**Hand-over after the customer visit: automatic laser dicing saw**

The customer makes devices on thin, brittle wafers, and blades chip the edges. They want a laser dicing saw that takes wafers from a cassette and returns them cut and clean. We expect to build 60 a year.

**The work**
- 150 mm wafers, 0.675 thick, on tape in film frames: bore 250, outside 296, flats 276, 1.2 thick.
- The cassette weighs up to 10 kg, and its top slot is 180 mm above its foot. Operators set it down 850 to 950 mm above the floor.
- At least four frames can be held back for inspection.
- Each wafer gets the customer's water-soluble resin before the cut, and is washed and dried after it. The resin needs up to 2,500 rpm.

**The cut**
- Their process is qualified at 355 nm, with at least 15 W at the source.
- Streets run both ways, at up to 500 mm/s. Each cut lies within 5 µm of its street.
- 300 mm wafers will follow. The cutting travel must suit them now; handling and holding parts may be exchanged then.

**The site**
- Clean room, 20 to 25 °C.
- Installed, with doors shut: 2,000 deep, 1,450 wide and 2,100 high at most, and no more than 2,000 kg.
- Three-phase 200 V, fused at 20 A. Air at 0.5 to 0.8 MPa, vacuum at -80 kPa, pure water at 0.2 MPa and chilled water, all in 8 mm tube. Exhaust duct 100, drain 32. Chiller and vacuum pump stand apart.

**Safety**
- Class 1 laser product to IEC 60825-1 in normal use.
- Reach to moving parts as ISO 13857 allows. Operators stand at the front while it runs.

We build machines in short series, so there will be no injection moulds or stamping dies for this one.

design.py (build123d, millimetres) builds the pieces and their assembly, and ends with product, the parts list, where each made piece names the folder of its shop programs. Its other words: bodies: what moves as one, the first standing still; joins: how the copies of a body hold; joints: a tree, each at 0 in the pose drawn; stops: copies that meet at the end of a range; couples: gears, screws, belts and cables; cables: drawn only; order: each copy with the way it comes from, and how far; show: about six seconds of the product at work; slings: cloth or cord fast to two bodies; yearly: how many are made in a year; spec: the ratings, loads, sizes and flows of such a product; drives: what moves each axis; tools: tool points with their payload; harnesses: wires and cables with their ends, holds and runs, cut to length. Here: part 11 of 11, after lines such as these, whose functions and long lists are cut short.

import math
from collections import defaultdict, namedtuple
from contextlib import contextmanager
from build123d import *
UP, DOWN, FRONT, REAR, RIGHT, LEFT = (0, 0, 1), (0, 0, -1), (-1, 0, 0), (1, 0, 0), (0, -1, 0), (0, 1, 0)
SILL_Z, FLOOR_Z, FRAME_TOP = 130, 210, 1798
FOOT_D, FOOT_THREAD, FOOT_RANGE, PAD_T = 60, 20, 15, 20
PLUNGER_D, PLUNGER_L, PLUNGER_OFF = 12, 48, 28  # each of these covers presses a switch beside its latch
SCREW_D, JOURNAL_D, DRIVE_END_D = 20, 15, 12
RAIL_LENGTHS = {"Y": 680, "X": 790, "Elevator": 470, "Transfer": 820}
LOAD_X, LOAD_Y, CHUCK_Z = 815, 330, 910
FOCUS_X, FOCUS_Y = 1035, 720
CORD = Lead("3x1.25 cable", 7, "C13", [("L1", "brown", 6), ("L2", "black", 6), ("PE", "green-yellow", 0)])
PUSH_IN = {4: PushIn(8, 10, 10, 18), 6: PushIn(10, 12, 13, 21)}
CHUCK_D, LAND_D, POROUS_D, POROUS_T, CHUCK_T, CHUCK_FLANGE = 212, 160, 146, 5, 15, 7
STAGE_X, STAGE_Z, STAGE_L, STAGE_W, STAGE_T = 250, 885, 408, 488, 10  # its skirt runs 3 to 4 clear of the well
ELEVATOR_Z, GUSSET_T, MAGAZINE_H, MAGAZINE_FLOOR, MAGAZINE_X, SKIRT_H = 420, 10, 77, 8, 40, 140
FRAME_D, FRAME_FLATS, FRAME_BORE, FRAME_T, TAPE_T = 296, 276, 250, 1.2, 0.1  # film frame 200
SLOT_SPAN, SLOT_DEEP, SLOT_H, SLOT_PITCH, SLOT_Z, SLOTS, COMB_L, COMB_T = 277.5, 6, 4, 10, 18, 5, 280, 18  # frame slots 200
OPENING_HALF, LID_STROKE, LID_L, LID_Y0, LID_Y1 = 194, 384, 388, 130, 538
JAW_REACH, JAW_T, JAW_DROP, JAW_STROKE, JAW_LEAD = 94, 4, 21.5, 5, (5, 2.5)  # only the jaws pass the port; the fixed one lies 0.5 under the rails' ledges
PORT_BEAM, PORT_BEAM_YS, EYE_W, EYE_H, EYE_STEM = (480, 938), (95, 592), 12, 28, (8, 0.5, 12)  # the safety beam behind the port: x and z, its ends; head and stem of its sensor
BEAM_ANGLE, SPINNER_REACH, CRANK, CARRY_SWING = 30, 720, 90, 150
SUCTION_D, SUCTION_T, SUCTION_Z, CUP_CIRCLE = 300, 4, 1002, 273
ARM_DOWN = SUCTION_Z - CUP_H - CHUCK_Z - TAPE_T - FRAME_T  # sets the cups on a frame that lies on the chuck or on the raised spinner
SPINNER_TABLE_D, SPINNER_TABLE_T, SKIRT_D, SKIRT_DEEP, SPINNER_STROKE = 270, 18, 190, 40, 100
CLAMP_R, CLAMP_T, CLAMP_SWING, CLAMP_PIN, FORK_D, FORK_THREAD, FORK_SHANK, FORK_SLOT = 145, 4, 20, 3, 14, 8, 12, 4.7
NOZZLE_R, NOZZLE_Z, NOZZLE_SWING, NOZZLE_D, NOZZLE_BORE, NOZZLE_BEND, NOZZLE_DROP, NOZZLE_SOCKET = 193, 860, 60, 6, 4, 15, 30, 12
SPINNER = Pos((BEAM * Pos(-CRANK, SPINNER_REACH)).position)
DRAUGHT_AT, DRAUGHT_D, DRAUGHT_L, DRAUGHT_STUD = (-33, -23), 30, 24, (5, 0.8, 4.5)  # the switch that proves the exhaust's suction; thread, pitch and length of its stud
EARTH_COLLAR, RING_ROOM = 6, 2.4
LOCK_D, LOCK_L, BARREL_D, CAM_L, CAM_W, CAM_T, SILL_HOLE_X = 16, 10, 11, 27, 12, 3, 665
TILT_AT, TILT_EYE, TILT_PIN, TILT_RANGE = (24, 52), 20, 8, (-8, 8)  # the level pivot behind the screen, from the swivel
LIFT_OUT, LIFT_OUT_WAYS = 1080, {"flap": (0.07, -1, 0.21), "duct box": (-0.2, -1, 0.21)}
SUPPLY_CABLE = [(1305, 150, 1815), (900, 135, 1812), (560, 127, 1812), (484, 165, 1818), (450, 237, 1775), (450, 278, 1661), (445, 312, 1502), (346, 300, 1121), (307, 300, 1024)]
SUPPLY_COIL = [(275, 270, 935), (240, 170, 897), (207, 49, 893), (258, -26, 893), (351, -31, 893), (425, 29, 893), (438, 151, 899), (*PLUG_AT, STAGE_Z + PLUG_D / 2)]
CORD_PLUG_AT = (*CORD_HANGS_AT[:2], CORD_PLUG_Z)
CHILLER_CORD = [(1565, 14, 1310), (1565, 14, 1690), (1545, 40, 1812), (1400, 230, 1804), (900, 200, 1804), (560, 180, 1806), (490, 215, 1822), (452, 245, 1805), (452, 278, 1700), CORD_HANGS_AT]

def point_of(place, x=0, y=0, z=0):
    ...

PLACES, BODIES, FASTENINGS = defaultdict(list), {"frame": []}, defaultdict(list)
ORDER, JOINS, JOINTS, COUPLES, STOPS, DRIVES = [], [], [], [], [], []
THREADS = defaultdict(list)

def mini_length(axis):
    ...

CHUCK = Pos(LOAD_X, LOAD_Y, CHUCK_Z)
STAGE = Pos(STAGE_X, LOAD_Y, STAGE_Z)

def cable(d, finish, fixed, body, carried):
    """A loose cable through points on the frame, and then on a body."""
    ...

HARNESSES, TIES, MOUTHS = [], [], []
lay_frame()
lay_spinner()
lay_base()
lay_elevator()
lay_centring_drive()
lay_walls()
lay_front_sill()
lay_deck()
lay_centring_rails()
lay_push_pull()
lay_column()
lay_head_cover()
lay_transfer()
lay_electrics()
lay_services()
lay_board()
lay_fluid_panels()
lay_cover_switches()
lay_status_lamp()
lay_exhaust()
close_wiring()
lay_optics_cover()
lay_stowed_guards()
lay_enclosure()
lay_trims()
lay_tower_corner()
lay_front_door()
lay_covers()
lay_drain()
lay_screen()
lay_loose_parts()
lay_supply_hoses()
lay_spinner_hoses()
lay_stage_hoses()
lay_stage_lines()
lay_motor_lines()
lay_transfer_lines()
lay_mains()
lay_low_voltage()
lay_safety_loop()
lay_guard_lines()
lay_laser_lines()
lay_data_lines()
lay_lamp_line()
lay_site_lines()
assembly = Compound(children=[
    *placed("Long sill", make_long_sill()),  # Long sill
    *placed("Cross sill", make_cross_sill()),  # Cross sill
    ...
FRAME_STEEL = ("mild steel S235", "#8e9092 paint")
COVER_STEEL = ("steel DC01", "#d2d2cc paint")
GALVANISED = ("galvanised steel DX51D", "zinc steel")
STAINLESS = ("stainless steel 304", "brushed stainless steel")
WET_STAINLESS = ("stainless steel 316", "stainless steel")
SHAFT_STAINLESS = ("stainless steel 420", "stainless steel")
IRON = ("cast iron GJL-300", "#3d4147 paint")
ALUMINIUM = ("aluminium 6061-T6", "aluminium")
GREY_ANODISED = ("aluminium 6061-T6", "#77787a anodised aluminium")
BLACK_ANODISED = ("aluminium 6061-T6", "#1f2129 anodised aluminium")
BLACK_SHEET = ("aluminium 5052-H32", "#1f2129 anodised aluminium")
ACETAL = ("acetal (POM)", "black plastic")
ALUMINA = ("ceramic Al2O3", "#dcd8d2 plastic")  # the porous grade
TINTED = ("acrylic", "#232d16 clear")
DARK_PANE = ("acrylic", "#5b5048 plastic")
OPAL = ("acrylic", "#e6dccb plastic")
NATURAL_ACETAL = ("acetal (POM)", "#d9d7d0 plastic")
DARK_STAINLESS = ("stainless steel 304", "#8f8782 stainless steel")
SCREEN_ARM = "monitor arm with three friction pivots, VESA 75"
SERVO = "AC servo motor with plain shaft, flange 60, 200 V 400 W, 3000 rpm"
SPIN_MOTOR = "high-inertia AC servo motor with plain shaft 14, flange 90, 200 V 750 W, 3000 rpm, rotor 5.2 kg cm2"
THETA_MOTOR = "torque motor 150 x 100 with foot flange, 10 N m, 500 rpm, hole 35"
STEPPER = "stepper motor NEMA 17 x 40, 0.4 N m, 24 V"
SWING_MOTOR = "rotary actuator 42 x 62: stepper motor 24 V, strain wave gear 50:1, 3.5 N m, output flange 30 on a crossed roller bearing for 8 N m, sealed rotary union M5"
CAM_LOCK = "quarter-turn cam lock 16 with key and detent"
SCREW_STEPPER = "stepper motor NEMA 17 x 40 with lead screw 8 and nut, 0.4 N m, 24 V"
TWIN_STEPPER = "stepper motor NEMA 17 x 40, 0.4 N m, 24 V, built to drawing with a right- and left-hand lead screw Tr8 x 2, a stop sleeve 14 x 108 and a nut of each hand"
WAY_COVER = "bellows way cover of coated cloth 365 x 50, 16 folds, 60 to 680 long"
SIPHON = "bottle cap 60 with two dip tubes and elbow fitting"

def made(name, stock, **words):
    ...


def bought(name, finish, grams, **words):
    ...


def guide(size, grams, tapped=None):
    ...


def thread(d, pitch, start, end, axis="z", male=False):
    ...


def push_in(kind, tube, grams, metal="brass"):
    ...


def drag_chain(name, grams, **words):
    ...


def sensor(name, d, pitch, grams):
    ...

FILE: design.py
BUTTON_THREAD = [thread(22, 1, 0, -12, male=True)]


product = {
    "name": "Automatic laser dicing saw",
    "yearly": 60,
    "pieces": {
        "Long sill": made("Long sill", FRAME_STEEL),
        "Cross sill": made("Cross sill", FRAME_STEEL),
        "Spinner sill": made("Spinner sill", FRAME_STEEL),
        "Short post": made("Short post", FRAME_STEEL),
        "Tower post": made("Tower post", FRAME_STEEL),
        "Door post": made("Door post", FRAME_STEEL),
        "Rear post": made("Rear post", FRAME_STEEL),
        "Lower elevator tie": made("Lower elevator tie", FRAME_STEEL),
        "Right deck tie": made("Right deck tie", FRAME_STEEL),
        "Left deck tie": made("Left deck tie", FRAME_STEEL),
        "Upper elevator tie": made("Upper elevator tie", FRAME_STEEL),
        "Left front tie": made("Left front tie", FRAME_STEEL),
        "Left rear tie": made("Left rear tie", FRAME_STEEL),
        "Front tie": made("Front tie", FRAME_STEEL),
        "Tower stub": made("Tower stub", FRAME_STEEL),
        "Deck bearer": made("Deck bearer", FRAME_STEEL),
        "Right tie": made("Right tie", FRAME_STEEL),
        "Rear tie": made("Rear tie", FRAME_STEEL),
        "Tower tie": made("Tower tie", FRAME_STEEL),
        "Left top tie": made("Left top tie", FRAME_STEEL),
        "Cross top tie": made("Cross top tie", FRAME_STEEL),
        "Front top tie": made("Front top tie", FRAME_STEEL),
        "Tower top tie": made("Tower top tie", FRAME_STEEL),
        "Front bar": made("Front bar", FRAME_STEEL),
        "Sill bar": made("Sill bar", FRAME_STEEL),
        "Foot pad": made("Foot pad", FRAME_STEEL),
        "Base pad": made("Base pad", FRAME_STEEL),
        "Beam bearer": made("Beam bearer", FRAME_STEEL),
        "Short keeper": made("Short keeper", FRAME_STEEL),
        "Keeper": made("Keeper", FRAME_STEEL),
        "Long keeper": made("Long keeper", FRAME_STEEL),
        "Cover hanger": made("Cover hanger", FRAME_STEEL),
        "Levelling foot": bought("levelling foot M20 x 125 with lock nut, pad 60", "zinc steel", 730, threads=[thread(FOOT_THREAD, 2.5, 34, SILL_Z + FOOT_RANGE, male=True)]),
        "Y rail": guide(25, 3.2 * RAIL_LENGTHS["Y"]),
        "Y ball screw": bought("ball screw and nut 20 x 5", "bright steel", 1160, threads=[thread(JOURNAL_D, 1, -47, -37, "x", male=True)]),
        "X rail": guide(20, 2.2 * RAIL_LENGTHS["X"]),
        "X ball screw": bought("ball screw and nut 20 x 20", "bright steel", 1550, threads=[thread(JOURNAL_D, 1, -47, -37, "x", male=True)]),
        "Elevator rail": guide(20, 2.2 * RAIL_LENGTHS["Elevator"]),
        "Elevator ball screw": bought("ball screw and nut 20 x 5", "bright steel", 910, threads=[thread(JOURNAL_D, 1, -47, -37, "x", male=True)]),
        "Transfer rail": guide(20, 2.2 * RAIL_LENGTHS["Transfer"]),
        "Transfer ball screw": bought("ball screw and nut 20 x 20", "bright steel", 1750, threads=[thread(JOURNAL_D, 1, -47, -37, "x", male=True)]),
        "Z rail": guide(15, mini_length("Z")),
        "Z lead screw": bought(SCREW_STEPPER, "stainless steel", 40),
        "Centring rail": guide(15, mini_length("Centring")),
        "Push pull rail": guide(15, mini_length("Push pull")),
        "Push pull lead screw": bought(SCREW_STEPPER, "stainless steel", 270),
        "Arm lift rail": guide(15, mini_length("Arm lift")),
        "Arm lift lead screw": bought(SCREW_STEPPER, "stainless steel", 60),
        "Carriage 15": guide(15, 60, "Carriage 15"),
        "Carriage 20": guide(20, 300, "Carriage 20"),
        "Carriage 25": guide(25, 510, "Carriage 25"),
        "Ball nut 5": bought("ball screw and nut 20 x 5", "grey steel", 330),
        "Ball nut 20": bought("ball screw and nut 20 x 20", "grey steel", 380),
        "Nut bracket 5": made("Nut bracket 5", ALUMINIUM),
        "Nut bracket 20": made("Nut bracket 20", ALUMINIUM),
        "Fixed support": bought("ball screw support unit, fixed side, journal 15, with polyurethane buffer", "blackened steel", 508),
        "Fixed support rings": bought("ball screw support unit, fixed side, journal 15, with polyurethane buffer", "ground steel", 55),
        "Free support": bought("ball screw support unit, floating side, journal 15, with polyurethane buffer", "blackened steel", 336),
        "Free support bearing": bought("ball screw support unit, floating side, journal 15, with polyurethane buffer", "ground steel", 31),
        "Lock nut": bought("precision lock nut M15 x 1", "blackened steel", 18, threads=[thread(JOURNAL_D, 1, 0, 8, "x")]),
        "Coupling": bought("bellows coupling with clamp hubs, 10 N m, bores 14 and 12", "aluminium", 94),
        "Motor plate": made("Motor plate", ALUMINIUM),
        "Servo case": bought(SERVO, "black paint", 1100),
        "Servo shaft": bought(SERVO, "ground steel", 125),
        "Brake servo case": bought(SERVO + ", brake 24 V", "black paint", 1600),
        "Brake servo shaft": bought(SERVO + ", brake 24 V", "ground steel", 125),
        "Slide plate": made("Slide plate", ALUMINIUM),
        "Screw stepper case": bought(SCREW_STEPPER, "black paint", 260, threads=THREADS["Screw stepper case"]),
        "Lead nut": bought(SCREW_STEPPER, "brass", 12),
        "Twin stepper case": bought(TWIN_STEPPER, "black paint", 260, threads=THREADS["Twin stepper case"]),
        "Twin nut": bought(TWIN_STEPPER, "brass", 12),
        "Stepper case": bought(STEPPER, "black paint", 260, threads=THREADS["Stepper case"]),
        "Stepper shaft": bought(STEPPER, "ground steel", 8),
        "Stepper plate": made("Stepper plate", ALUMINIUM),
        "End plate": made("End plate", ACETAL),
        "Slide block": made("Slide block", ALUMINIUM),
        "Axis sensor": sensor("inductive sensor M8 x 60, flush, 2 mm on all metals", 8, 1, 14),
        "Slide sensor": sensor("inductive sensor M5 x 20 with its lock nut, flush, 1.5 mm on steel and aluminium", 5, 0.5, 2),
        "Frame sensor": sensor("diffuse photoelectric sensor M5 x 20 with its lock nut, 50 mm", 5, 0.5, 2),
        "X chain": drag_chain("X chain", 123),
        "X chain end": drag_chain("X chain", 7, threads=THREADS["X chain end"]),
        "Y chain": drag_chain("Y chain", 153),
        "Y chain end": drag_chain("Y chain", 12, threads=THREADS["Y chain end"]),
        "Fitting 6": push_in("fitting", 6, 11, "stainless steel 316"),
        "Fitting 4": push_in("fitting", 4, 6),
        "Elbow 6": push_in("elbow", 6, 7),
        "Elbow 4": push_in("elbow", 4, 5),
        "Tee 4": push_in("branch tee", 4, 7),
        "Stem O-ring": {"bought": "ORING 9x1.5", "material": "rubber FKM"},
        "Post O-ring": {"bought": "ORING 16x2", "material": "rubber EPDM"},
        "Chuck O-ring": {"bought": "ORING 18x2", "material": "rubber FKM"},
        "Drain clip": bought("worm drive hose clip 25 to 40, band 9", "stainless steel", 18, material="stainless steel 304"),
        "Exhaust clip": bought("worm drive hose clip 40 to 60, band 9", "stainless steel", 22, material="stainless steel 304"),
        "Base": made("Base", IRON),
        "Scale": bought("sealed linear scale, 420 measuring length, 0.1 um", "aluminium", 600),
        "Scale head": bought("sealed linear scale, 420 measuring length, 0.1 um", "black plastic", 100, threads=THREADS["Scale head"]),
        "Saddle": made("Saddle", IRON),
        "Table": made("Table", ALUMINIUM),
        "Vacuum stem": made("Vacuum stem", STAINLESS),
        "X chain arm": made("X chain arm", STAINLESS),
        "Y chain arm": made("Y chain arm", STAINLESS),
        "Theta motor case": bought(THETA_MOTOR, "black paint", 5200),
        "Theta motor rotor": bought(THETA_MOTOR, "ground steel", 2300, threads=THREADS["Theta motor rotor"]),
        "Bellows guide": made("Bellows guide", STAINLESS),
        "Bellows end": made("Bellows end", STAINLESS),
        "Apron post": bought("hexagon standoff M6 x 95, male and female", "stainless steel", 60, threads=THREADS["Apron post"] + [thread(6, 1, 0, -10, male=True)]),
        "Table apron": made("Table apron", ("steel DC01", "#1b1e2b paint")),
        "Bellows strip": made("Bellows strip", BLACK_ANODISED),
        "Right bellows": bought(WAY_COVER, "black rubber", 560, material="polyester cloth"),
        "Left bellows": bought(WAY_COVER, "black rubber", 560, material="polyester cloth"),
        "Chuck base": made("Chuck base", BLACK_ANODISED),
        "Chuck body": made("Chuck body", STAINLESS),
        "Porous plate": made("Porous plate", ALUMINA),
        "Absorber ring": made("Absorber ring", GREY_ANODISED),
        "Seat rod": made("Seat rod", STAINLESS),
        "Frame seat": made("Frame seat", ALUMINIUM),
        "Magnet": {"bought": "MAGNET 15x3"},
        "Seat plate": made("Seat plate", STAINLESS),
        "Thumb screw": bought("knurled thumb screw M4 x 14", "blackened steel", 9, threads=[thread(4, 0.7, 0, 14, male=True)]),
        "Elevator bed": made("Elevator bed", ALUMINIUM),
        "Stage gusset": made("Stage gusset", ALUMINIUM),
        "Magazine floor": made("Magazine floor", ALUMINIUM),
        "Magazine comb": made("Magazine comb", GREY_ANODISED),
        "Magazine stop": made("Magazine stop", ACETAL),
        "Film frame": bought("film frame 200", "stainless steel", 160, material="stainless steel 420", prop=True),
        "Dicing tape": bought("dicing tape 270", "#8fb4d8 plastic", 7, material="PVC", prop=True),
        "Wafer": bought("silicon wafer 150", "chrome", 27, material="crystal silicon", prop=True),
        "Cassette stage": made("Cassette stage", ("aluminium 6061-T6", "#a6a9ab paint")),
        "Stage window": made("Stage window", TINTED),
        "Stage skirt": made("Stage skirt", STAINLESS),
        "Well liner": made("Well liner", STAINLESS),
        "Cassette guide": made("Cassette guide", ACETAL),
        "Centring bar": made("Centring bar", ALUMINIUM),
        "Centring lead screw": bought(TWIN_STEPPER, "stainless steel", 240),
        "Rail yoke": made("Rail yoke", ALUMINIUM),
        "Centring cover": made("Centring cover", STAINLESS),
        "Right rail carrier": made("Right rail carrier", STAINLESS),
        "Left rail carrier": made("Left rail carrier", STAINLESS),
        "Frame rail": made("Frame rail", ("aluminium 6061-T6", "#4c525c anodised aluminium")),
        "Deck": made("Deck", STAINLESS),
        "Deck spine": made("Deck spine", STAINLESS),
        "Light collar": made("Light collar", STAINLESS),
        "Light trap": made("Light trap", BLACK_SHEET),
        "Deck window": made("Deck window", TINTED),
        "Glazing frame": made("Glazing frame", STAINLESS),
        "Lid guide": made("Lid guide", NATURAL_ACETAL),
        "Lid cylinder": bought("rodless air cylinder 16 x 384 with guide", "aluminium", 620),
        "Lid slider": bought("rodless air cylinder 16 x 384 with guide", "black plastic", 45, threads=THREADS["Lid slider"]),
        "Cylinder switch": bought("magnetic cylinder sensor with clamp for round slot 4, PNP 24 V", "black plastic", 2),
        "Lid": made("Lid", STAINLESS),
        "Lid bracket": made("Lid bracket", STAINLESS),
        "Push pull bar": made("Push pull bar", ALUMINIUM),
        "Push arm": made("Push arm", ALUMINIUM),
        "Push pull cover": made("Push pull cover", STAINLESS),
        "Gripper cover": made("Gripper cover", STAINLESS),
        "Gripper": bought("air cylinder gripper, bore 10, stroke 5, long flat jaws, one moving, spring return", "aluminium", 78, threads=THREADS["Gripper"]),
        "Gripper jaw": bought("air cylinder gripper, bore 10, stroke 5, long flat jaws, one moving, spring return", "stainless steel", 32),
        "Column": made("Column", IRON),
        "Z bar": made("Z bar", ALUMINIUM),
        "Head bracket": made("Head bracket", BLACK_ANODISED),
        "Focusing lens": bought("focusing objective 355 nm, f 60, barrel 30, with inlet sleeve", "#1f2129 anodised aluminium", 110),
        "Microscope": bought("alignment camera with 2x tube and coaxial lamp, 24 V 6 W", "#1f2129 anodised aluminium", 260),
        "Debris collector": made("Debris collector", BLACK_ANODISED),
        "Lens window": bought("fused silica window 25.4 x 3, coated for 355 nm", "clear", 3.3, material="glass"),
        "Suction stub": made("Suction stub", STAINLESS),
        "Hose cuff": bought("push-on end cuff for suction hose 25, stub 20", "black rubber", 8, material="rubber EPDM"),
        "Optical plate": made("Optical plate", BLACK_ANODISED),
        "Laser head": bought("pulsed laser head 355 nm, 18 W, water-cooled", "#c9ccd0 paint", 28000),
        "Mirror mount": bought("kinematic mirror mount on post, two lockable M6 x 0.25 adjusters, with 355 nm mirror 25.4 under a retaining ring", "#1f2129 anodised aluminium", 190),
        "Shutter": bought("laser safety shutter, spring-closed, with two contacts that the shut blade makes, 24 V 5 W", "#1f2129 anodised aluminium", 350),
        "Attenuator": bought("motorised attenuator 355 nm, 24 V 10 W", "#1f2129 anodised aluminium", 700),
        "Beam expander": bought("beam expander 3x, 355 nm, in its centring mount", "#1f2129 anodised aluminium", 380),
        "Fold block": bought("enclosed right-angle kinematic mirror mount, two lockable M6 x 0.25 adjusters, with exchangeable 355 nm mirror 25.4", "#1f2129 anodised aluminium", 380),
        "Beam tube": made("Beam tube", BLACK_ANODISED),
        "Optics wall": made("Optics wall", BLACK_SHEET),
        "Optics cover": made("Optics cover", BLACK_SHEET),
        "Transfer bed": made("Transfer bed", ALUMINIUM),
        "Chain tray": made("Chain tray", STAINLESS),
        "Transfer chain": drag_chain("Transfer chain", 69),
        "Transfer chain end": drag_chain("Transfer chain", 6),
        "Arm grommet": bought("split grommet for hole 20, bore 11, wall 10", "black rubber", 4, material="rubber EPDM"),
        "Hood standoff": bought("hexagon standoff M4 x 25, male and female", "stainless steel", 8, threads=THREADS["Hood standoff"] + [thread(4, 0.7, 0, -6, male=True)]),
        "Transfer fascia": made("Transfer fascia", ("steel DC01", "#26262a paint")),
        "Transfer hood": made("Transfer hood", COVER_STEEL),
        "Hood extension": made("Hood extension", COVER_STEEL),
        "Arm hanger": made("Arm hanger", ALUMINIUM),
        "Arm lift bar": made("Arm lift bar", ALUMINIUM),
        "Arm bracket": made("Arm bracket", ALUMINIUM),
        "Swing motor case": bought(SWING_MOTOR, "black paint", 480, threads=THREADS["Swing motor case"]),
        "Swing motor shaft": bought(SWING_MOTOR, "ground steel", 130, threads=THREADS["Swing motor shaft"]),
        "Arm crank": made("Arm crank", ALUMINIUM),
        "Suction pad": made("Suction pad", GREY_ANODISED),
        "Suction cup": bought("silicone bellows suction cup 20 with M5 stem, 6 of stroke", "black rubber", 6, threads=[thread(5, 0.8, 0, SUCTION_T + 3, male=True)]),
        "Cup tee": bought("barbed tee, M5 female, for 4 mm tube, brass", "nickel", 3, material="brass", threads=THREADS["Cup tee"]),
        "Arm cover": made("Arm cover", STAINLESS),
        "Spinner floor": made("Spinner floor", ("mild steel S235", "#8e9092 paint")),
        "Drip rim": made("Drip rim", FRAME_STEEL),
        "Bowl leg": made("Bowl leg", STAINLESS),
        "Cylinder leg": made("Cylinder leg", STAINLESS),
        "Lift cylinder": bought("compact air cylinder, bore 32, stroke 100, both ports at the rod end", "aluminium", 560, threads=THREADS["Lift cylinder"]),
        "Lift rod": bought("compact air cylinder, bore 32, stroke 100, both ports at the rod end", "chrome", 150, threads=[thread(8, 1.25, 0, 14)]),
        "Lift plate": made("Lift plate", ALUMINIUM),
        "Spin motor case": bought(SPIN_MOTOR, "black paint", 5100),
        "Spin motor shaft": bought(SPIN_MOTOR, "ground steel", 220),
        "Spindle housing": made("Spindle housing", ALUMINIUM),
        "Spinner shaft": made("Spinner shaft", SHAFT_STAINLESS),  # hardened where the seals' lips run
        "Spindle bearing outer": {"bought": "BEARING 6004"},
        "Spindle bearing inner": {"bought": "BEARING 6004"},
        "Spindle seal": bought("rotary shaft seal 25 x 35 x 7, pressure lip, FKM", "black rubber", 7, material="rubber FKM"),
        "Spindle circlip": bought("bore circlip DIN 472 42 x 1.75, groove 44.5 x 1.85", "blackened steel", 5.5, material="spring steel", flexible=True),
        "Spinner skirt": made("Spinner skirt", GREY_ANODISED),
        "Spinner table": made("Spinner table", GREY_ANODISED, threads=THREADS["Spinner table"]),
        "Clamp fork": made("Clamp fork", WET_STAINLESS, threads=[thread(FORK_THREAD, 1.25, -2.5, -FORK_SHANK, male=True)]),
        "Frame clamp": made("Frame clamp", WET_STAINLESS),
        "Clamp pin": {"bought": "ISO2338 3x12", "finish": "stainless steel"},
        "Bowl floor": made("Bowl floor", WET_STAINLESS),
        "Bowl wall": made("Bowl wall", WET_STAINLESS),
        "Splash ring": made("Splash ring", ACETAL),
        "Bowl collar": made("Bowl collar", WET_STAINLESS),
        "Drain stub": made("Drain stub", WET_STAINLESS),
        "Exhaust stub": made("Exhaust stub", WET_STAINLESS),
        "Stem housing": made("Stem housing", WET_STAINLESS),
        "Nozzle post": made("Nozzle post", WET_STAINLESS),
        "Nozzle": made("Nozzle", WET_STAINLESS),
        "Drive plate": made("Drive plate", GALVANISED),
        "Tie bar": made("Tie bar", STAINLESS),
        "Servo drive": bought("servo amplifier 200 V for motors to 750 W, with braking resistor, dynamic brake, 24 V logic supply, safe torque off, two sensor inputs and a scale input", "#2b2d31 plastic", 900),
        "Stepper drive": bought("four-axis microstep driver 24 V 2 A with separate logic supply", "#2b2d31 plastic", 700),
        "Power shelf": made("Power shelf", GALVANISED),
        "Shelf grommet": bought("split grommet for hole 20, bore 15, wall 2.5", "black rubber", 1.3, material="rubber EPDM"),
        "Laser supply": bought("laser diode supply 200 V 1200 W", "#c9ccd0 paint", 16000),
        "Line filter": bought("three-phase line filter 250 V 20 A", "zinc steel", 1100),
        "Top-hat rail": bought("top-hat rail EN 60715, 35 x 7.5 x 460", "zinc steel", 157, material="steel"),
        "Contactor": bought("four-pole contactor 25 A with twin clamps and mirror contact, coil 24 V", "grey plastic", 400, material="PA6"),
        "Drive breaker": bought("three-pole circuit breaker 250 V 10 A", "#e4e4e0 plastic", 360, material="PA6"),
        "Two-pole breaker": bought("two-pole circuit breaker 250 V 10 A", "#e4e4e0 plastic", 240, material="PA6"),
        "Mains terminals": bought("rail terminals 4 mm2, seven through and five earth", "grey plastic", 140, material="PA6"),
        "Power supply": bought("switching supply 200 V to 24 V, 480 W, for the rail", "aluminium", 1300),
        "Circuit protector": bought("electronic fuse 24 V, one input for a channel of 8 A and one for two of 3 A", "#3f7d4f plastic", 150, material="PA6"),
        "Safety relay": bought("safety relay 24 V for two zones of two channels, with feedback inputs and a run-down timer", "yellow plastic", 320, material="PA6"),
        "Long duct": bought("slotted wiring duct 40 x 60 x 510", "grey plastic", 115, material="PVC"),
        "Cross duct": bought("slotted wiring duct 40 x 60 x 170", "grey plastic", 40, material="PVC"),
        "Long duct lid": bought("lid for wiring duct 40 x 510", "grey plastic", 55, material="PVC"),
        "Cross duct lid": bought("lid for wiring duct 40 x 170", "grey plastic", 18, material="PVC"),
        "Earth stud": bought("earthing weld stud M6 x 10 with collar", "copper", 7, material="mild steel S235", threads=[thread(6, 1, EARTH_COLLAR, EARTH_COLLAR + 10, male=True)]),
        "Earth nut": bought("serrated flange nut M6, class 8, zinc plated, DIN 6923", "zinc steel", 3.4, threads=[thread(6, 1, 0, 6)]),
        "Board standoff": bought("hexagon standoff M3 x 8, male and female", "brass", 1.4, threads=THREADS["Board standoff"] + [thread(3, 0.5, 0, -4, male=True)]),
        "Interlock board": made("Interlock board", ("FR4", "green plastic")),
        "Breaker bracket": made("Breaker bracket", GALVANISED),
        "Main breaker": bought("three-pole breaker 250 V 20 A with rotary drive", "#2b2d31 plastic", 900),
        "Fan bracket": made("Fan bracket", GALVANISED),
        "Fan": bought("axial fan 120 square, 24 V 4 W", "black plastic", 170),
        "Exhaust spigot": made("Exhaust spigot", STAINLESS),
        "Exhaust bracket": made("Exhaust bracket", ("stainless steel 304", "#3a3a3c paint")),
        "Exhaust switch": bought("diaphragm pressure switch for air, makes at 500 Pa of suction, gold contact 24 V 0.1 A, screw terminals, stud M5 with gasket", "black plastic", 25, threads=[thread(*DRAUGHT_STUD[:2], 0, -DRAUGHT_STUD[2], male=True)]),
        "Debris stub": made("Debris stub", STAINLESS),
        "Exhaust hose": bought("PU duct hose with wire helix, bore 50", "grey plastic", 1100, material="TPU", flexible=True),
        "Bulkhead union": bought("bulkhead push-in union for tube 8, M12 x 1, stainless", "stainless steel", 28, threads=[thread(12, 1, 0, -14, male=True)]),
        "Inlet plate": made("Inlet plate", STAINLESS),
        "Meter panel": made("Meter panel", STAINLESS),
        "Flow meter": bought("variable-area flow meter with needle valve, push-in ports", "clear", 110, material="acrylic", threads=THREADS["Flow meter"]),
        "Liquid valve": bought("two-way diaphragm solenoid valve with a lockable metering needle, PTFE, normally shut, push-in ports 6, 24 V 4 W", "#e6e4dc plastic", 170, threads=THREADS["Liquid valve"]),
        "Exhaust mesh": made("Exhaust mesh", STAINLESS),
        "Computer shelf": made("Computer shelf", GALVANISED),
        "Computer": bought("industrial computer with motion and vision cards and two feeds, 100 to 240 V 250 W", "#c9ccd0 paint", 8000),
        "Air panel": made("Air panel", GALVANISED),
        "Valve manifold": bought("manifold of 10 solenoid valves (closed centre with exhaust throttles for the cylinders, latching for vacuum), outlets 4 and 6, a relieving sandwich regulator, a needle valve and 3 vacuum switches, D-sub 25, 24 V", "grey plastic", 1100),
        "Air regulator": bought("air filter and regulator G1/4, 0.05 to 0.85 MPa, with soft-start dump valve 24 V 2 W", "aluminium", 520),
        "Rear rail": made("Rear rail", GALVANISED),
        "Tank cradle": made("Tank cradle", STAINLESS),
        "Resin tank": bought("stainless pressure tank 2 l, 0.2 MPa", "stainless steel", 1500),
        "Drain hose": bought("ribbed PVC drain hose, bore 32", "#d9c7a4 plastic", 350, material="PVC", flexible=True),
        "Pipe clip": bought("snap-in pipe clip 36 with spacer foot", "grey plastic", 9, material="PP"),
        "Drain union": bought("PVC hose union 32 with nut", "#8b8f94 plastic", 110, material="PVC"),
        "Upper wall": made("Upper wall", COVER_STEEL),
        "Lower wall": made("Lower wall", STAINLESS),
        "Wall grommet": bought("split grommet for hole 20, bore 14, wall 1.5", "black rubber", 1.3, material="rubber EPDM"),
        "Head cover": made("Head cover", STAINLESS),
        "Spinner liner": made("Spinner liner", STAINLESS),
        "Left liner": made("Left liner", STAINLESS),
        "Liner post": made("Liner post", ALUMINIUM),
        "Side partition": made("Side partition", COVER_STEEL),
        "Side sill": made("Side sill", STAINLESS),
        "Front sill": made("Front sill", STAINLESS),
        "Sill post": made("Sill post", STAINLESS),
        "Door switch": bought("guard locking safety switch 75 x 32 x 16, sprung to lock, 500 N, solenoid 24 V, two NC contacts", "black plastic", 200),
        "Lock tongue": bought("weld-on tongue of the guard locking switch", "zinc steel", 14, material="steel"),
        "Port sensor": bought("safety light beam sensor, sender or receiver with two tested outputs, side-looking, M8 with its lock nut, 24 V", "yellow plastic", 8, threads=[thread(*EYE_STEM[:2], 0, -EYE_STEM[2], male=True)]),
        "Sill switch": bought("coded magnetic door switch with M3 inserts, two channels, 24 V", "#e8e2cc plastic", 20, threads=THREADS["Sill switch"]),
        "Switch cover": made("Switch cover", STAINLESS),
        "Front pane": made("Front pane", TINTED),
        "Side pane": made("Side pane", TINTED),
        "Roof pane": made("Roof pane", TINTED),
        "Corner bar": made("Corner bar", TINTED),
        "Tower bar": made("Tower bar", TINTED),
        "Post bar": made("Post bar", TINTED),
        "Side door": made("Side door", TINTED),
        "Door pull": bought("bow handle on a back plate, 168 x 32", "black plastic", 35, material="PA6"),
        "Door lock": bought(CAM_LOCK, "chrome", 16, threads=[thread(LOCK_D, 1, 0, -LOCK_L, male=True)]),
        "Lock barrel": bought(CAM_LOCK, "chrome", 18, threads=THREADS["Lock barrel"]),
        "Lock cam": bought("straight cam 27 for a square of 7", "zinc steel", 8),
        "Door lock nut": bought("thin nut M16 x 1", "zinc steel", 3, threads=[thread(LOCK_D, 1, 0, 3)]),
        "Switch actuator": bought("coded magnet for a door interlock, self-adhesive", "#e8e2cc plastic", 6, material="ABS"),
        "Cover switch": bought("interlock plunger switch M12 x 1 with two contacts, 24 V 1 A, 4 mm overtravel", "nickel", 30, threads=[thread(PLUNGER_D, 1, 6, PLUNGER_L - 4, male=True)]),
        "Side hinge": bought("surface hinge 36 for panes", "blackened steel", 18),
        "Nut plate": made("Nut plate", STAINLESS),
        "Side hinge leaf": bought("surface hinge 36 for panes", "blackened steel", 28),
        "Right trim": made("Right trim", STAINLESS),
        "Left trim": made("Left trim", STAINLESS),
        "Front trim": made("Front trim", STAINLESS),
        "Long boss": made("Long boss", STAINLESS),
        "Short boss": made("Short boss", STAINLESS),
        "Tower corner": made("Tower corner", STAINLESS),
        "Bracket backing": made("Bracket backing", FRAME_STEEL),
        "Power lamp": bought("pilot lamp 22, green, 24 V", "#35c27a plastic", 20, threads=BUTTON_THREAD),
        "Key switch": bought("key switch 22, off, on and sprung to start, three contacts, key free at off", "chrome", 45, threads=BUTTON_THREAD),
        "Stop button": bought("emergency stop 22, head 36, two break contacts", "#d8322a plastic", 45, threads=BUTTON_THREAD),
        "Stop guard": bought("guard ring 68 for a stop button", "#f0c832 plastic", 35, material="PA6"),
        "Button nut": bought("panel nut M22 x 1", "black plastic", 2, threads=[thread(22, 1, 0, 6)]),
        "Front right cover": made("Front right cover", COVER_STEEL),
        "Front left cover": made("Front left cover", COVER_STEEL),
        "Hatch ring": made("Hatch ring", COVER_STEEL),
        "Hatch guard": made("Hatch guard", COVER_STEEL),
        "Hatch": made("Hatch", COVER_STEEL),
        "Hatch window": made("Hatch window", DARK_PANE),
        "Tower lower panel": made("Tower lower panel", DARK_STAINLESS),
        "Tower top panel": made("Tower top panel", DARK_STAINLESS),
        "Status lens": made("Status lens", OPAL),
        "Status lamp": bought("LED signal bar 170 x 36, red, amber and green, 24 V 3 W, with lead", "white plastic", 110, material="PC"),
        "Tower side cover": made("Tower side cover", COVER_STEEL),
        "Tower window": made("Tower window", TINTED),
        "Right front cover": made("Right front cover", COVER_STEEL),
        "Right lower cover": made("Right lower cover", COVER_STEEL),
        "Right upper cover": made("Right upper cover", COVER_STEEL),
        "Rear bottom cover": made("Rear bottom cover", COVER_STEEL),
        "Rear drive cover": made("Rear drive cover", COVER_STEEL),
        "Cover pull": bought("recessed pull 70 x 37", "black plastic", 12, material="ABS"),
        "Rear laser cover": made("Rear laser cover", COVER_STEEL),
        "Rear top cover": made("Rear top cover", COVER_STEEL),
        "Switch recess": made("Switch recess", COVER_STEEL),
        "Breaker plate": bought("door-mounted rotary breaker handle with detent", "#303236 plastic", 150, threads=THREADS["Breaker plate"]),
        "Breaker handle": bought("door-mounted rotary breaker handle with detent", "black plastic", 60),
        "Left rear bottom cover": made("Left rear bottom cover", COVER_STEEL),
        "Left rear middle cover": made("Left rear middle cover", COVER_STEEL),
        "Left rear top cover": made("Left rear top cover", COVER_STEEL),
        "Left front bottom cover": made("Left front bottom cover", COVER_STEEL),
        "Left spinner cover": made("Left spinner cover", COVER_STEEL),
        "Left window cover": made("Left window cover", COVER_STEEL),
        "Left window": made("Left window", TINTED),
        "Left sensor cover": made("Left sensor cover", COVER_STEEL),
        "Sensor box": bought("leak sensor amplifier 24 V in a steel case", "#9a9c9c paint", 450, threads=THREADS["Sensor box"]),
        "Left front top cover": made("Left front top cover", COVER_STEEL),
        "Cover latch": bought("flush paddle latch 20 x 34, snap-in, with sprung pawl and a slotted quarter-turn lock, grip 39", "#85878a plastic", 5, material="acetal (POM)"),
        "Front roof": made("Front roof", COVER_STEEL),
        "Rear roof": made("Rear roof", COVER_STEEL),
        "Supply gland": bought("elbow cable gland M32", "black plastic", 50, threads=[thread(32, 1.5, 0, -10, male=True)]),
        "Gland nut": bought("lock nut M32 x 1.5", "black plastic", 6, threads=[thread(32, 1.5, -7, 0)]),
        "Front door": made("Front door", DARK_STAINLESS),
        "Window frame": made("Window frame", ("aluminium 6061-T6", "#45403f paint")),
        "Door window": made("Door window", DARK_PANE),
        "Door handle": made("Door handle", ("aluminium 6061-T6", "#6a6462 paint")),

        "Front hinge": bought("concealed torque hinge 7 N m", "stainless steel", 90, threads=THREADS["Front hinge"]),
        "Door stile": made("Door stile", STAINLESS),
        "Door stay": bought("lid stay of webbing 10 x 1.5 with two eyelets, 560 long, 1 kN", "black cloth", 9, material="webbing"),
        "Front hinge leaf": bought("concealed torque hinge 7 N m", "stainless steel", 35),
        "Screen bracket": bought(SCREEN_ARM, "#2e2c30 paint", 420),
        "Screen arm": bought(SCREEN_ARM, "#2e2c30 paint", 330),
        "Screen swivel": bought(SCREEN_ARM, "#2e2c30 paint", 150),
        "Screen tilter": bought(SCREEN_ARM, "#2e2c30 paint", 130),
        "Screen": bought("touch screen 17 inch, 24 V 30 W", "#37353b plastic", 4200, threads=THREADS["Screen"]),
        "Screen glass": bought("touch screen 17 inch, 24 V 30 W", "#8d9290 plastic", 400),
        "Isolating mount": bought("isolating levelling mount 138 with star wheel", "#3c3a3e paint", 2600),
        "Mount wheel": bought("isolating levelling mount 138 with star wheel", "zinc steel", 650),
        "Resin siphon": bought(SIPHON, "#ecebe4 plastic", 80, material="PP"),
        "Dip tubes": bought(SIPHON, "#c9d6ee clear", 45, material="PFA"),
        "Supply plug": bought("round power plug, 4 poles, 250 V 25 A", "#55565c plastic", 140),
        "Code reader": bought("cordless bar-code reader with pistol grip", "#3a3b40 plastic", 190),
        "Cord plug": bought("moulded plug NEMA 5-15P, 125 V 15 A", "black plastic", 35),
        "Flap": made("Flap", STAINLESS),
        "Flap cheek": made("Flap cheek", STAINLESS),
        "Duct box": made("Duct box", BLACK_SHEET),
        "Button screw M3x6": {"bought": "ISO7380 M3x6", "finish": "stainless steel"},
        "Button screw M4x6": {"bought": "ISO7380 M4x6", "finish": "stainless steel"},
        "Button screw M4x8": {"bought": "ISO7380 M4x8", "finish": "stainless steel"},
        "Button screw M4x12": {"bought": "ISO7380 M4x12", "finish": "stainless steel"},
        "Cap screw M3x10": {"bought": "ISO4762 M3x10", "finish": "stainless steel"},
        "Cap screw M3x12": {"bought": "ISO4762 M3x12", "finish": "stainless steel"},
        "Cap screw M4x8": {"bought": "ISO4762 M4x8", "finish": "stainless steel"},
        "Cap screw M4x12": {"bought": "ISO4762 M4x12", "finish": "stainless steel"},
        "Cap screw M4x30": bought("socket head cap screw M4 x 30, threaded to the head, A2-70", "stainless steel", 3.4, material="stainless steel 304", threads=[thread(4, 0.7, 0, -30, male=True)]),
        "Cap screw M5x12": {"bought": "ISO4762 M5x12", "finish": "stainless steel"},
        "Cap screw M5x16": {"bought": "ISO4762 M5x16", "finish": "stainless steel"},
        "Cap screw M5x20": {"bought": "ISO4762 M5x20", "finish": "stainless steel"},
        "Cap screw M6x20": {"bought": "ISO4762 M6x20", "finish": "stainless steel"},
        "Cap screw M6x25": {"bought": "ISO4762 M6x25", "finish": "stainless steel"},
        "Cap screw M6x50": {"bought": "ISO4762 M6x50", "finish": "stainless steel"},
        "Cap screw M12x50": {"bought": "ISO4762 M12x50", "finish": "stainless steel"},
        "Countersunk screw M3x8": {"bought": "ISO10642 M3x8", "finish": "stainless steel"},
        "Countersunk screw M6x20": {"bought": "ISO10642 M6x20", "finish": "stainless steel"},
        "Set screw M4x8": {"bought": "ISO4026 M4x8", "finish": "stainless steel"},
    },
    "bodies": BODIES,
    "joins": JOINS,
    "joints": JOINTS,
    "stops": STOPS,
    "couples": COUPLES,
    "drives": DRIVES,
    "slings": [["Right bellows-1", "saddle", "table"], ["Left bellows-1", "saddle", "table"], ["Door stay-1", "frame", "front door"], ["Door stay-2", "frame", "front door"]],
    "tools": [
        {"on": "Chuck body-1", "at": point_of(CHUCK), "payload_kg": 1},
        {"on": "Cassette stage-1", "at": point_of(STAGE), "payload_kg": 12},
        {"on": "Suction pad-1", "at": point_of(SPINNER, z=SUCTION_Z), "payload_kg": 0.5},
        {"on": "Spinner table-1", "at": point_of(SPINNER, z=CHUCK_Z), "payload_kg": 0.5},
    ],
    # The only supply: 3 x 200 V 20 A by the roof gland, main breaker and line filter. Its earth has a stud of its own; two more lead to the filter, every case and the four covers beside mains parts.
    # Behind the first contactor, by its breaker: the laser supply (6 A). Behind both contactors, by theirs: six servo drives (X, Y, theta, elevator with its brake, transfer, spinner).
    # Ahead of them, by the control breaker: the computer (1.3 A) and the 24 V supply.
    # On 24 V, by the electronic fuse: the interlock board with three fans, the logic of all eight drives (2.3 A: encoders, scale, sensors and bus outlast any stop)
    # and, behind both contactors' fourth poles, the motors of two stepper drives (Z, centring, push-pull, arm lift, arm swing, three nozzles).
    # Either stop button, or the key turned off, drops both contactors and SAFE. A door or one of eight covers drops the second contactor and SAFE, and the first too if the second's mirror contact doesn't answer.
    # SAFE is the only supply of the dump valve, of all valve coils, of the laser's interlock relay and, through the lid's switch, of the shutter.
    # The laser's interlock runs through that relay, the exhaust's pressure switch and the shut lid or the shut shutter blade: the source runs on while a wafer is changed, and a stuck blade trips it.
    # The port's safety beam feeds both torque-off inputs of the elevator's drive: a finger, a frame or the jaws in the port stop the stage and close its brake.
    # The front door's lock lets go only when the safety relay's run-down time has passed with the drives off.
    # The computer commands the drives by one bus and the valves by signal lines, and feeds camera, lamp, status lamp, screen and leak sensor; each drive reads its own home or park sensor.
    # The spinner's drive reads the two switches of its lift, the second stepper drive those of the lid's cylinder; the bus ends at the chiller.
    "cables": [cable(22, "#55565c rubber", SUPPLY_CABLE, "elevator", SUPPLY_COIL), cable(CORD.d, "black rubber", CHILLER_CORD, "cord plug", [CORD_PLUG_AT])],
    # Air 0.6 MPa by the regulator and its dump valve to the manifold: lid, gripper, spinner lift, lens purge, drying nozzle and, by its own regulator, the resin tank (0.2 MPa).
    # Vacuum by the manifold to chuck, spinner and cups; water by its meter and valve, and resin by its valve, to their nozzles; coolant through the laser head.
    "harnesses": HARNESSES,
    "order": ORDER,
    "show": [
        {"move": {"door lock": 90}, "seconds": 0.2},
        {"move": {"side door": 145, "front door": 90, "screen swivel": -45, "screen tilt": TILT_RANGE[1]}, "seconds": 0.5},
        {"move": {"flap": LIFT_OUT}, "seconds": 0.3},
        {"move": {"duct box": LIFT_OUT}, "seconds": 0.3},
        {"move": {"centring axis": -28, "push pull axis": -JAW_REACH, "arm lift axis": ARM_DOWN}, "seconds": 0.3},
        {"move": {"elevator axis": 100, "arm lift axis": 0}, "seconds": 0.4},
        {"move": {"push pull axis": 0}, "seconds": 0.2},
        {"move": {"push pull axis": -600, "gripper": JAW_STROKE - FRAME_T}, "seconds": 0.6},
        {"move": {"spinner lift": -SPINNER_STROKE, "arm swing": CARRY_SWING, "elevator axis": 0}, "seconds": 0.4},
        {"move": {"transfer axis": CRANK - SPINNER_REACH, "resin nozzle": NOZZLE_SWING, "spinner": 720, **{f"frame clamp {k + 1}": CLAMP_SWING for k in range(4)}, "centring axis": -80}, "seconds": 0.7},
        {"move": {"arm swing": 90}, "seconds": 0.2},
        {"move": {"arm lift axis": 78}, "seconds": 0.3},
        {"move": {"arm lift axis": 0, "centring axis": 0}, "seconds": 0.3},
        {"move": {"x axis": 235, "y axis": FOCUS_X - LOAD_X, "z axis": 5, "lid": LID_STROKE}, "seconds": 0.7},
        {"move": {"x axis": 545}, "seconds": 0.5},
        {"move": {"theta axis": 90, "y axis": 260}, "seconds": 0.4},
        {"move": {"x axis": 235}, "seconds": 0.5},
    ],
    "spec": {
        "size": [1788, 1274, 1830],  # the cabinet with its handles, drain hose, sensor box and roof gland
        "grams": 1750000,
        "volts": 200, "watts": 4800, "bar": 6, "rpm": 3000, "range_c": [20, 25],
        "wafer": 150,
        "wetted": ["Bowl floor-1", "Bowl wall-1", "Bowl collar-1", "Spinner table-1", "Nozzle-1", "Nozzle-2"],
        "meets": ["DI water", "PVA solution"],
        "flows": [
            {"of": "air", "bar": 0.8, "in": point_of(CHUCK, 60, 0, -POROUS_T - 1), "out": point_of(PLACES["Elbow 6"][0], 15, 0, PUSH_IN[6].axis), "bore": 1.5},
            {"of": "air", "bar": 0.8, "in": point_of(SPINNER, 60, 0, CHUCK_Z - POROUS_T - 1), "out": point_of(PLACES["Elbow 4"][0], 12, 0, PUSH_IN[4].axis), "bore": 1.5},
            {"of": "water", "bar": 2, "in": point_of(PLACES["Fitting 6"][0], z=15), "out": point_of(PLACES["Nozzle"][0], NOZZLE_R, 0, 3 - NOZZLE_DROP), "bore": 2},
        ],
        "mates": [["Chuck body-1", "wafer chuck 150"], ["Film frame-1", "film frame 200"], ["Wafer-1", "wafer 150"],
                  ["Magazine comb-1", "frame slots 200", point_of(STAGE, MAGAZINE_X, 0, SLOT_Z + 2 * SLOT_PITCH - STAGE_T - MAGAZINE_H), list(UP)]],
    },
}
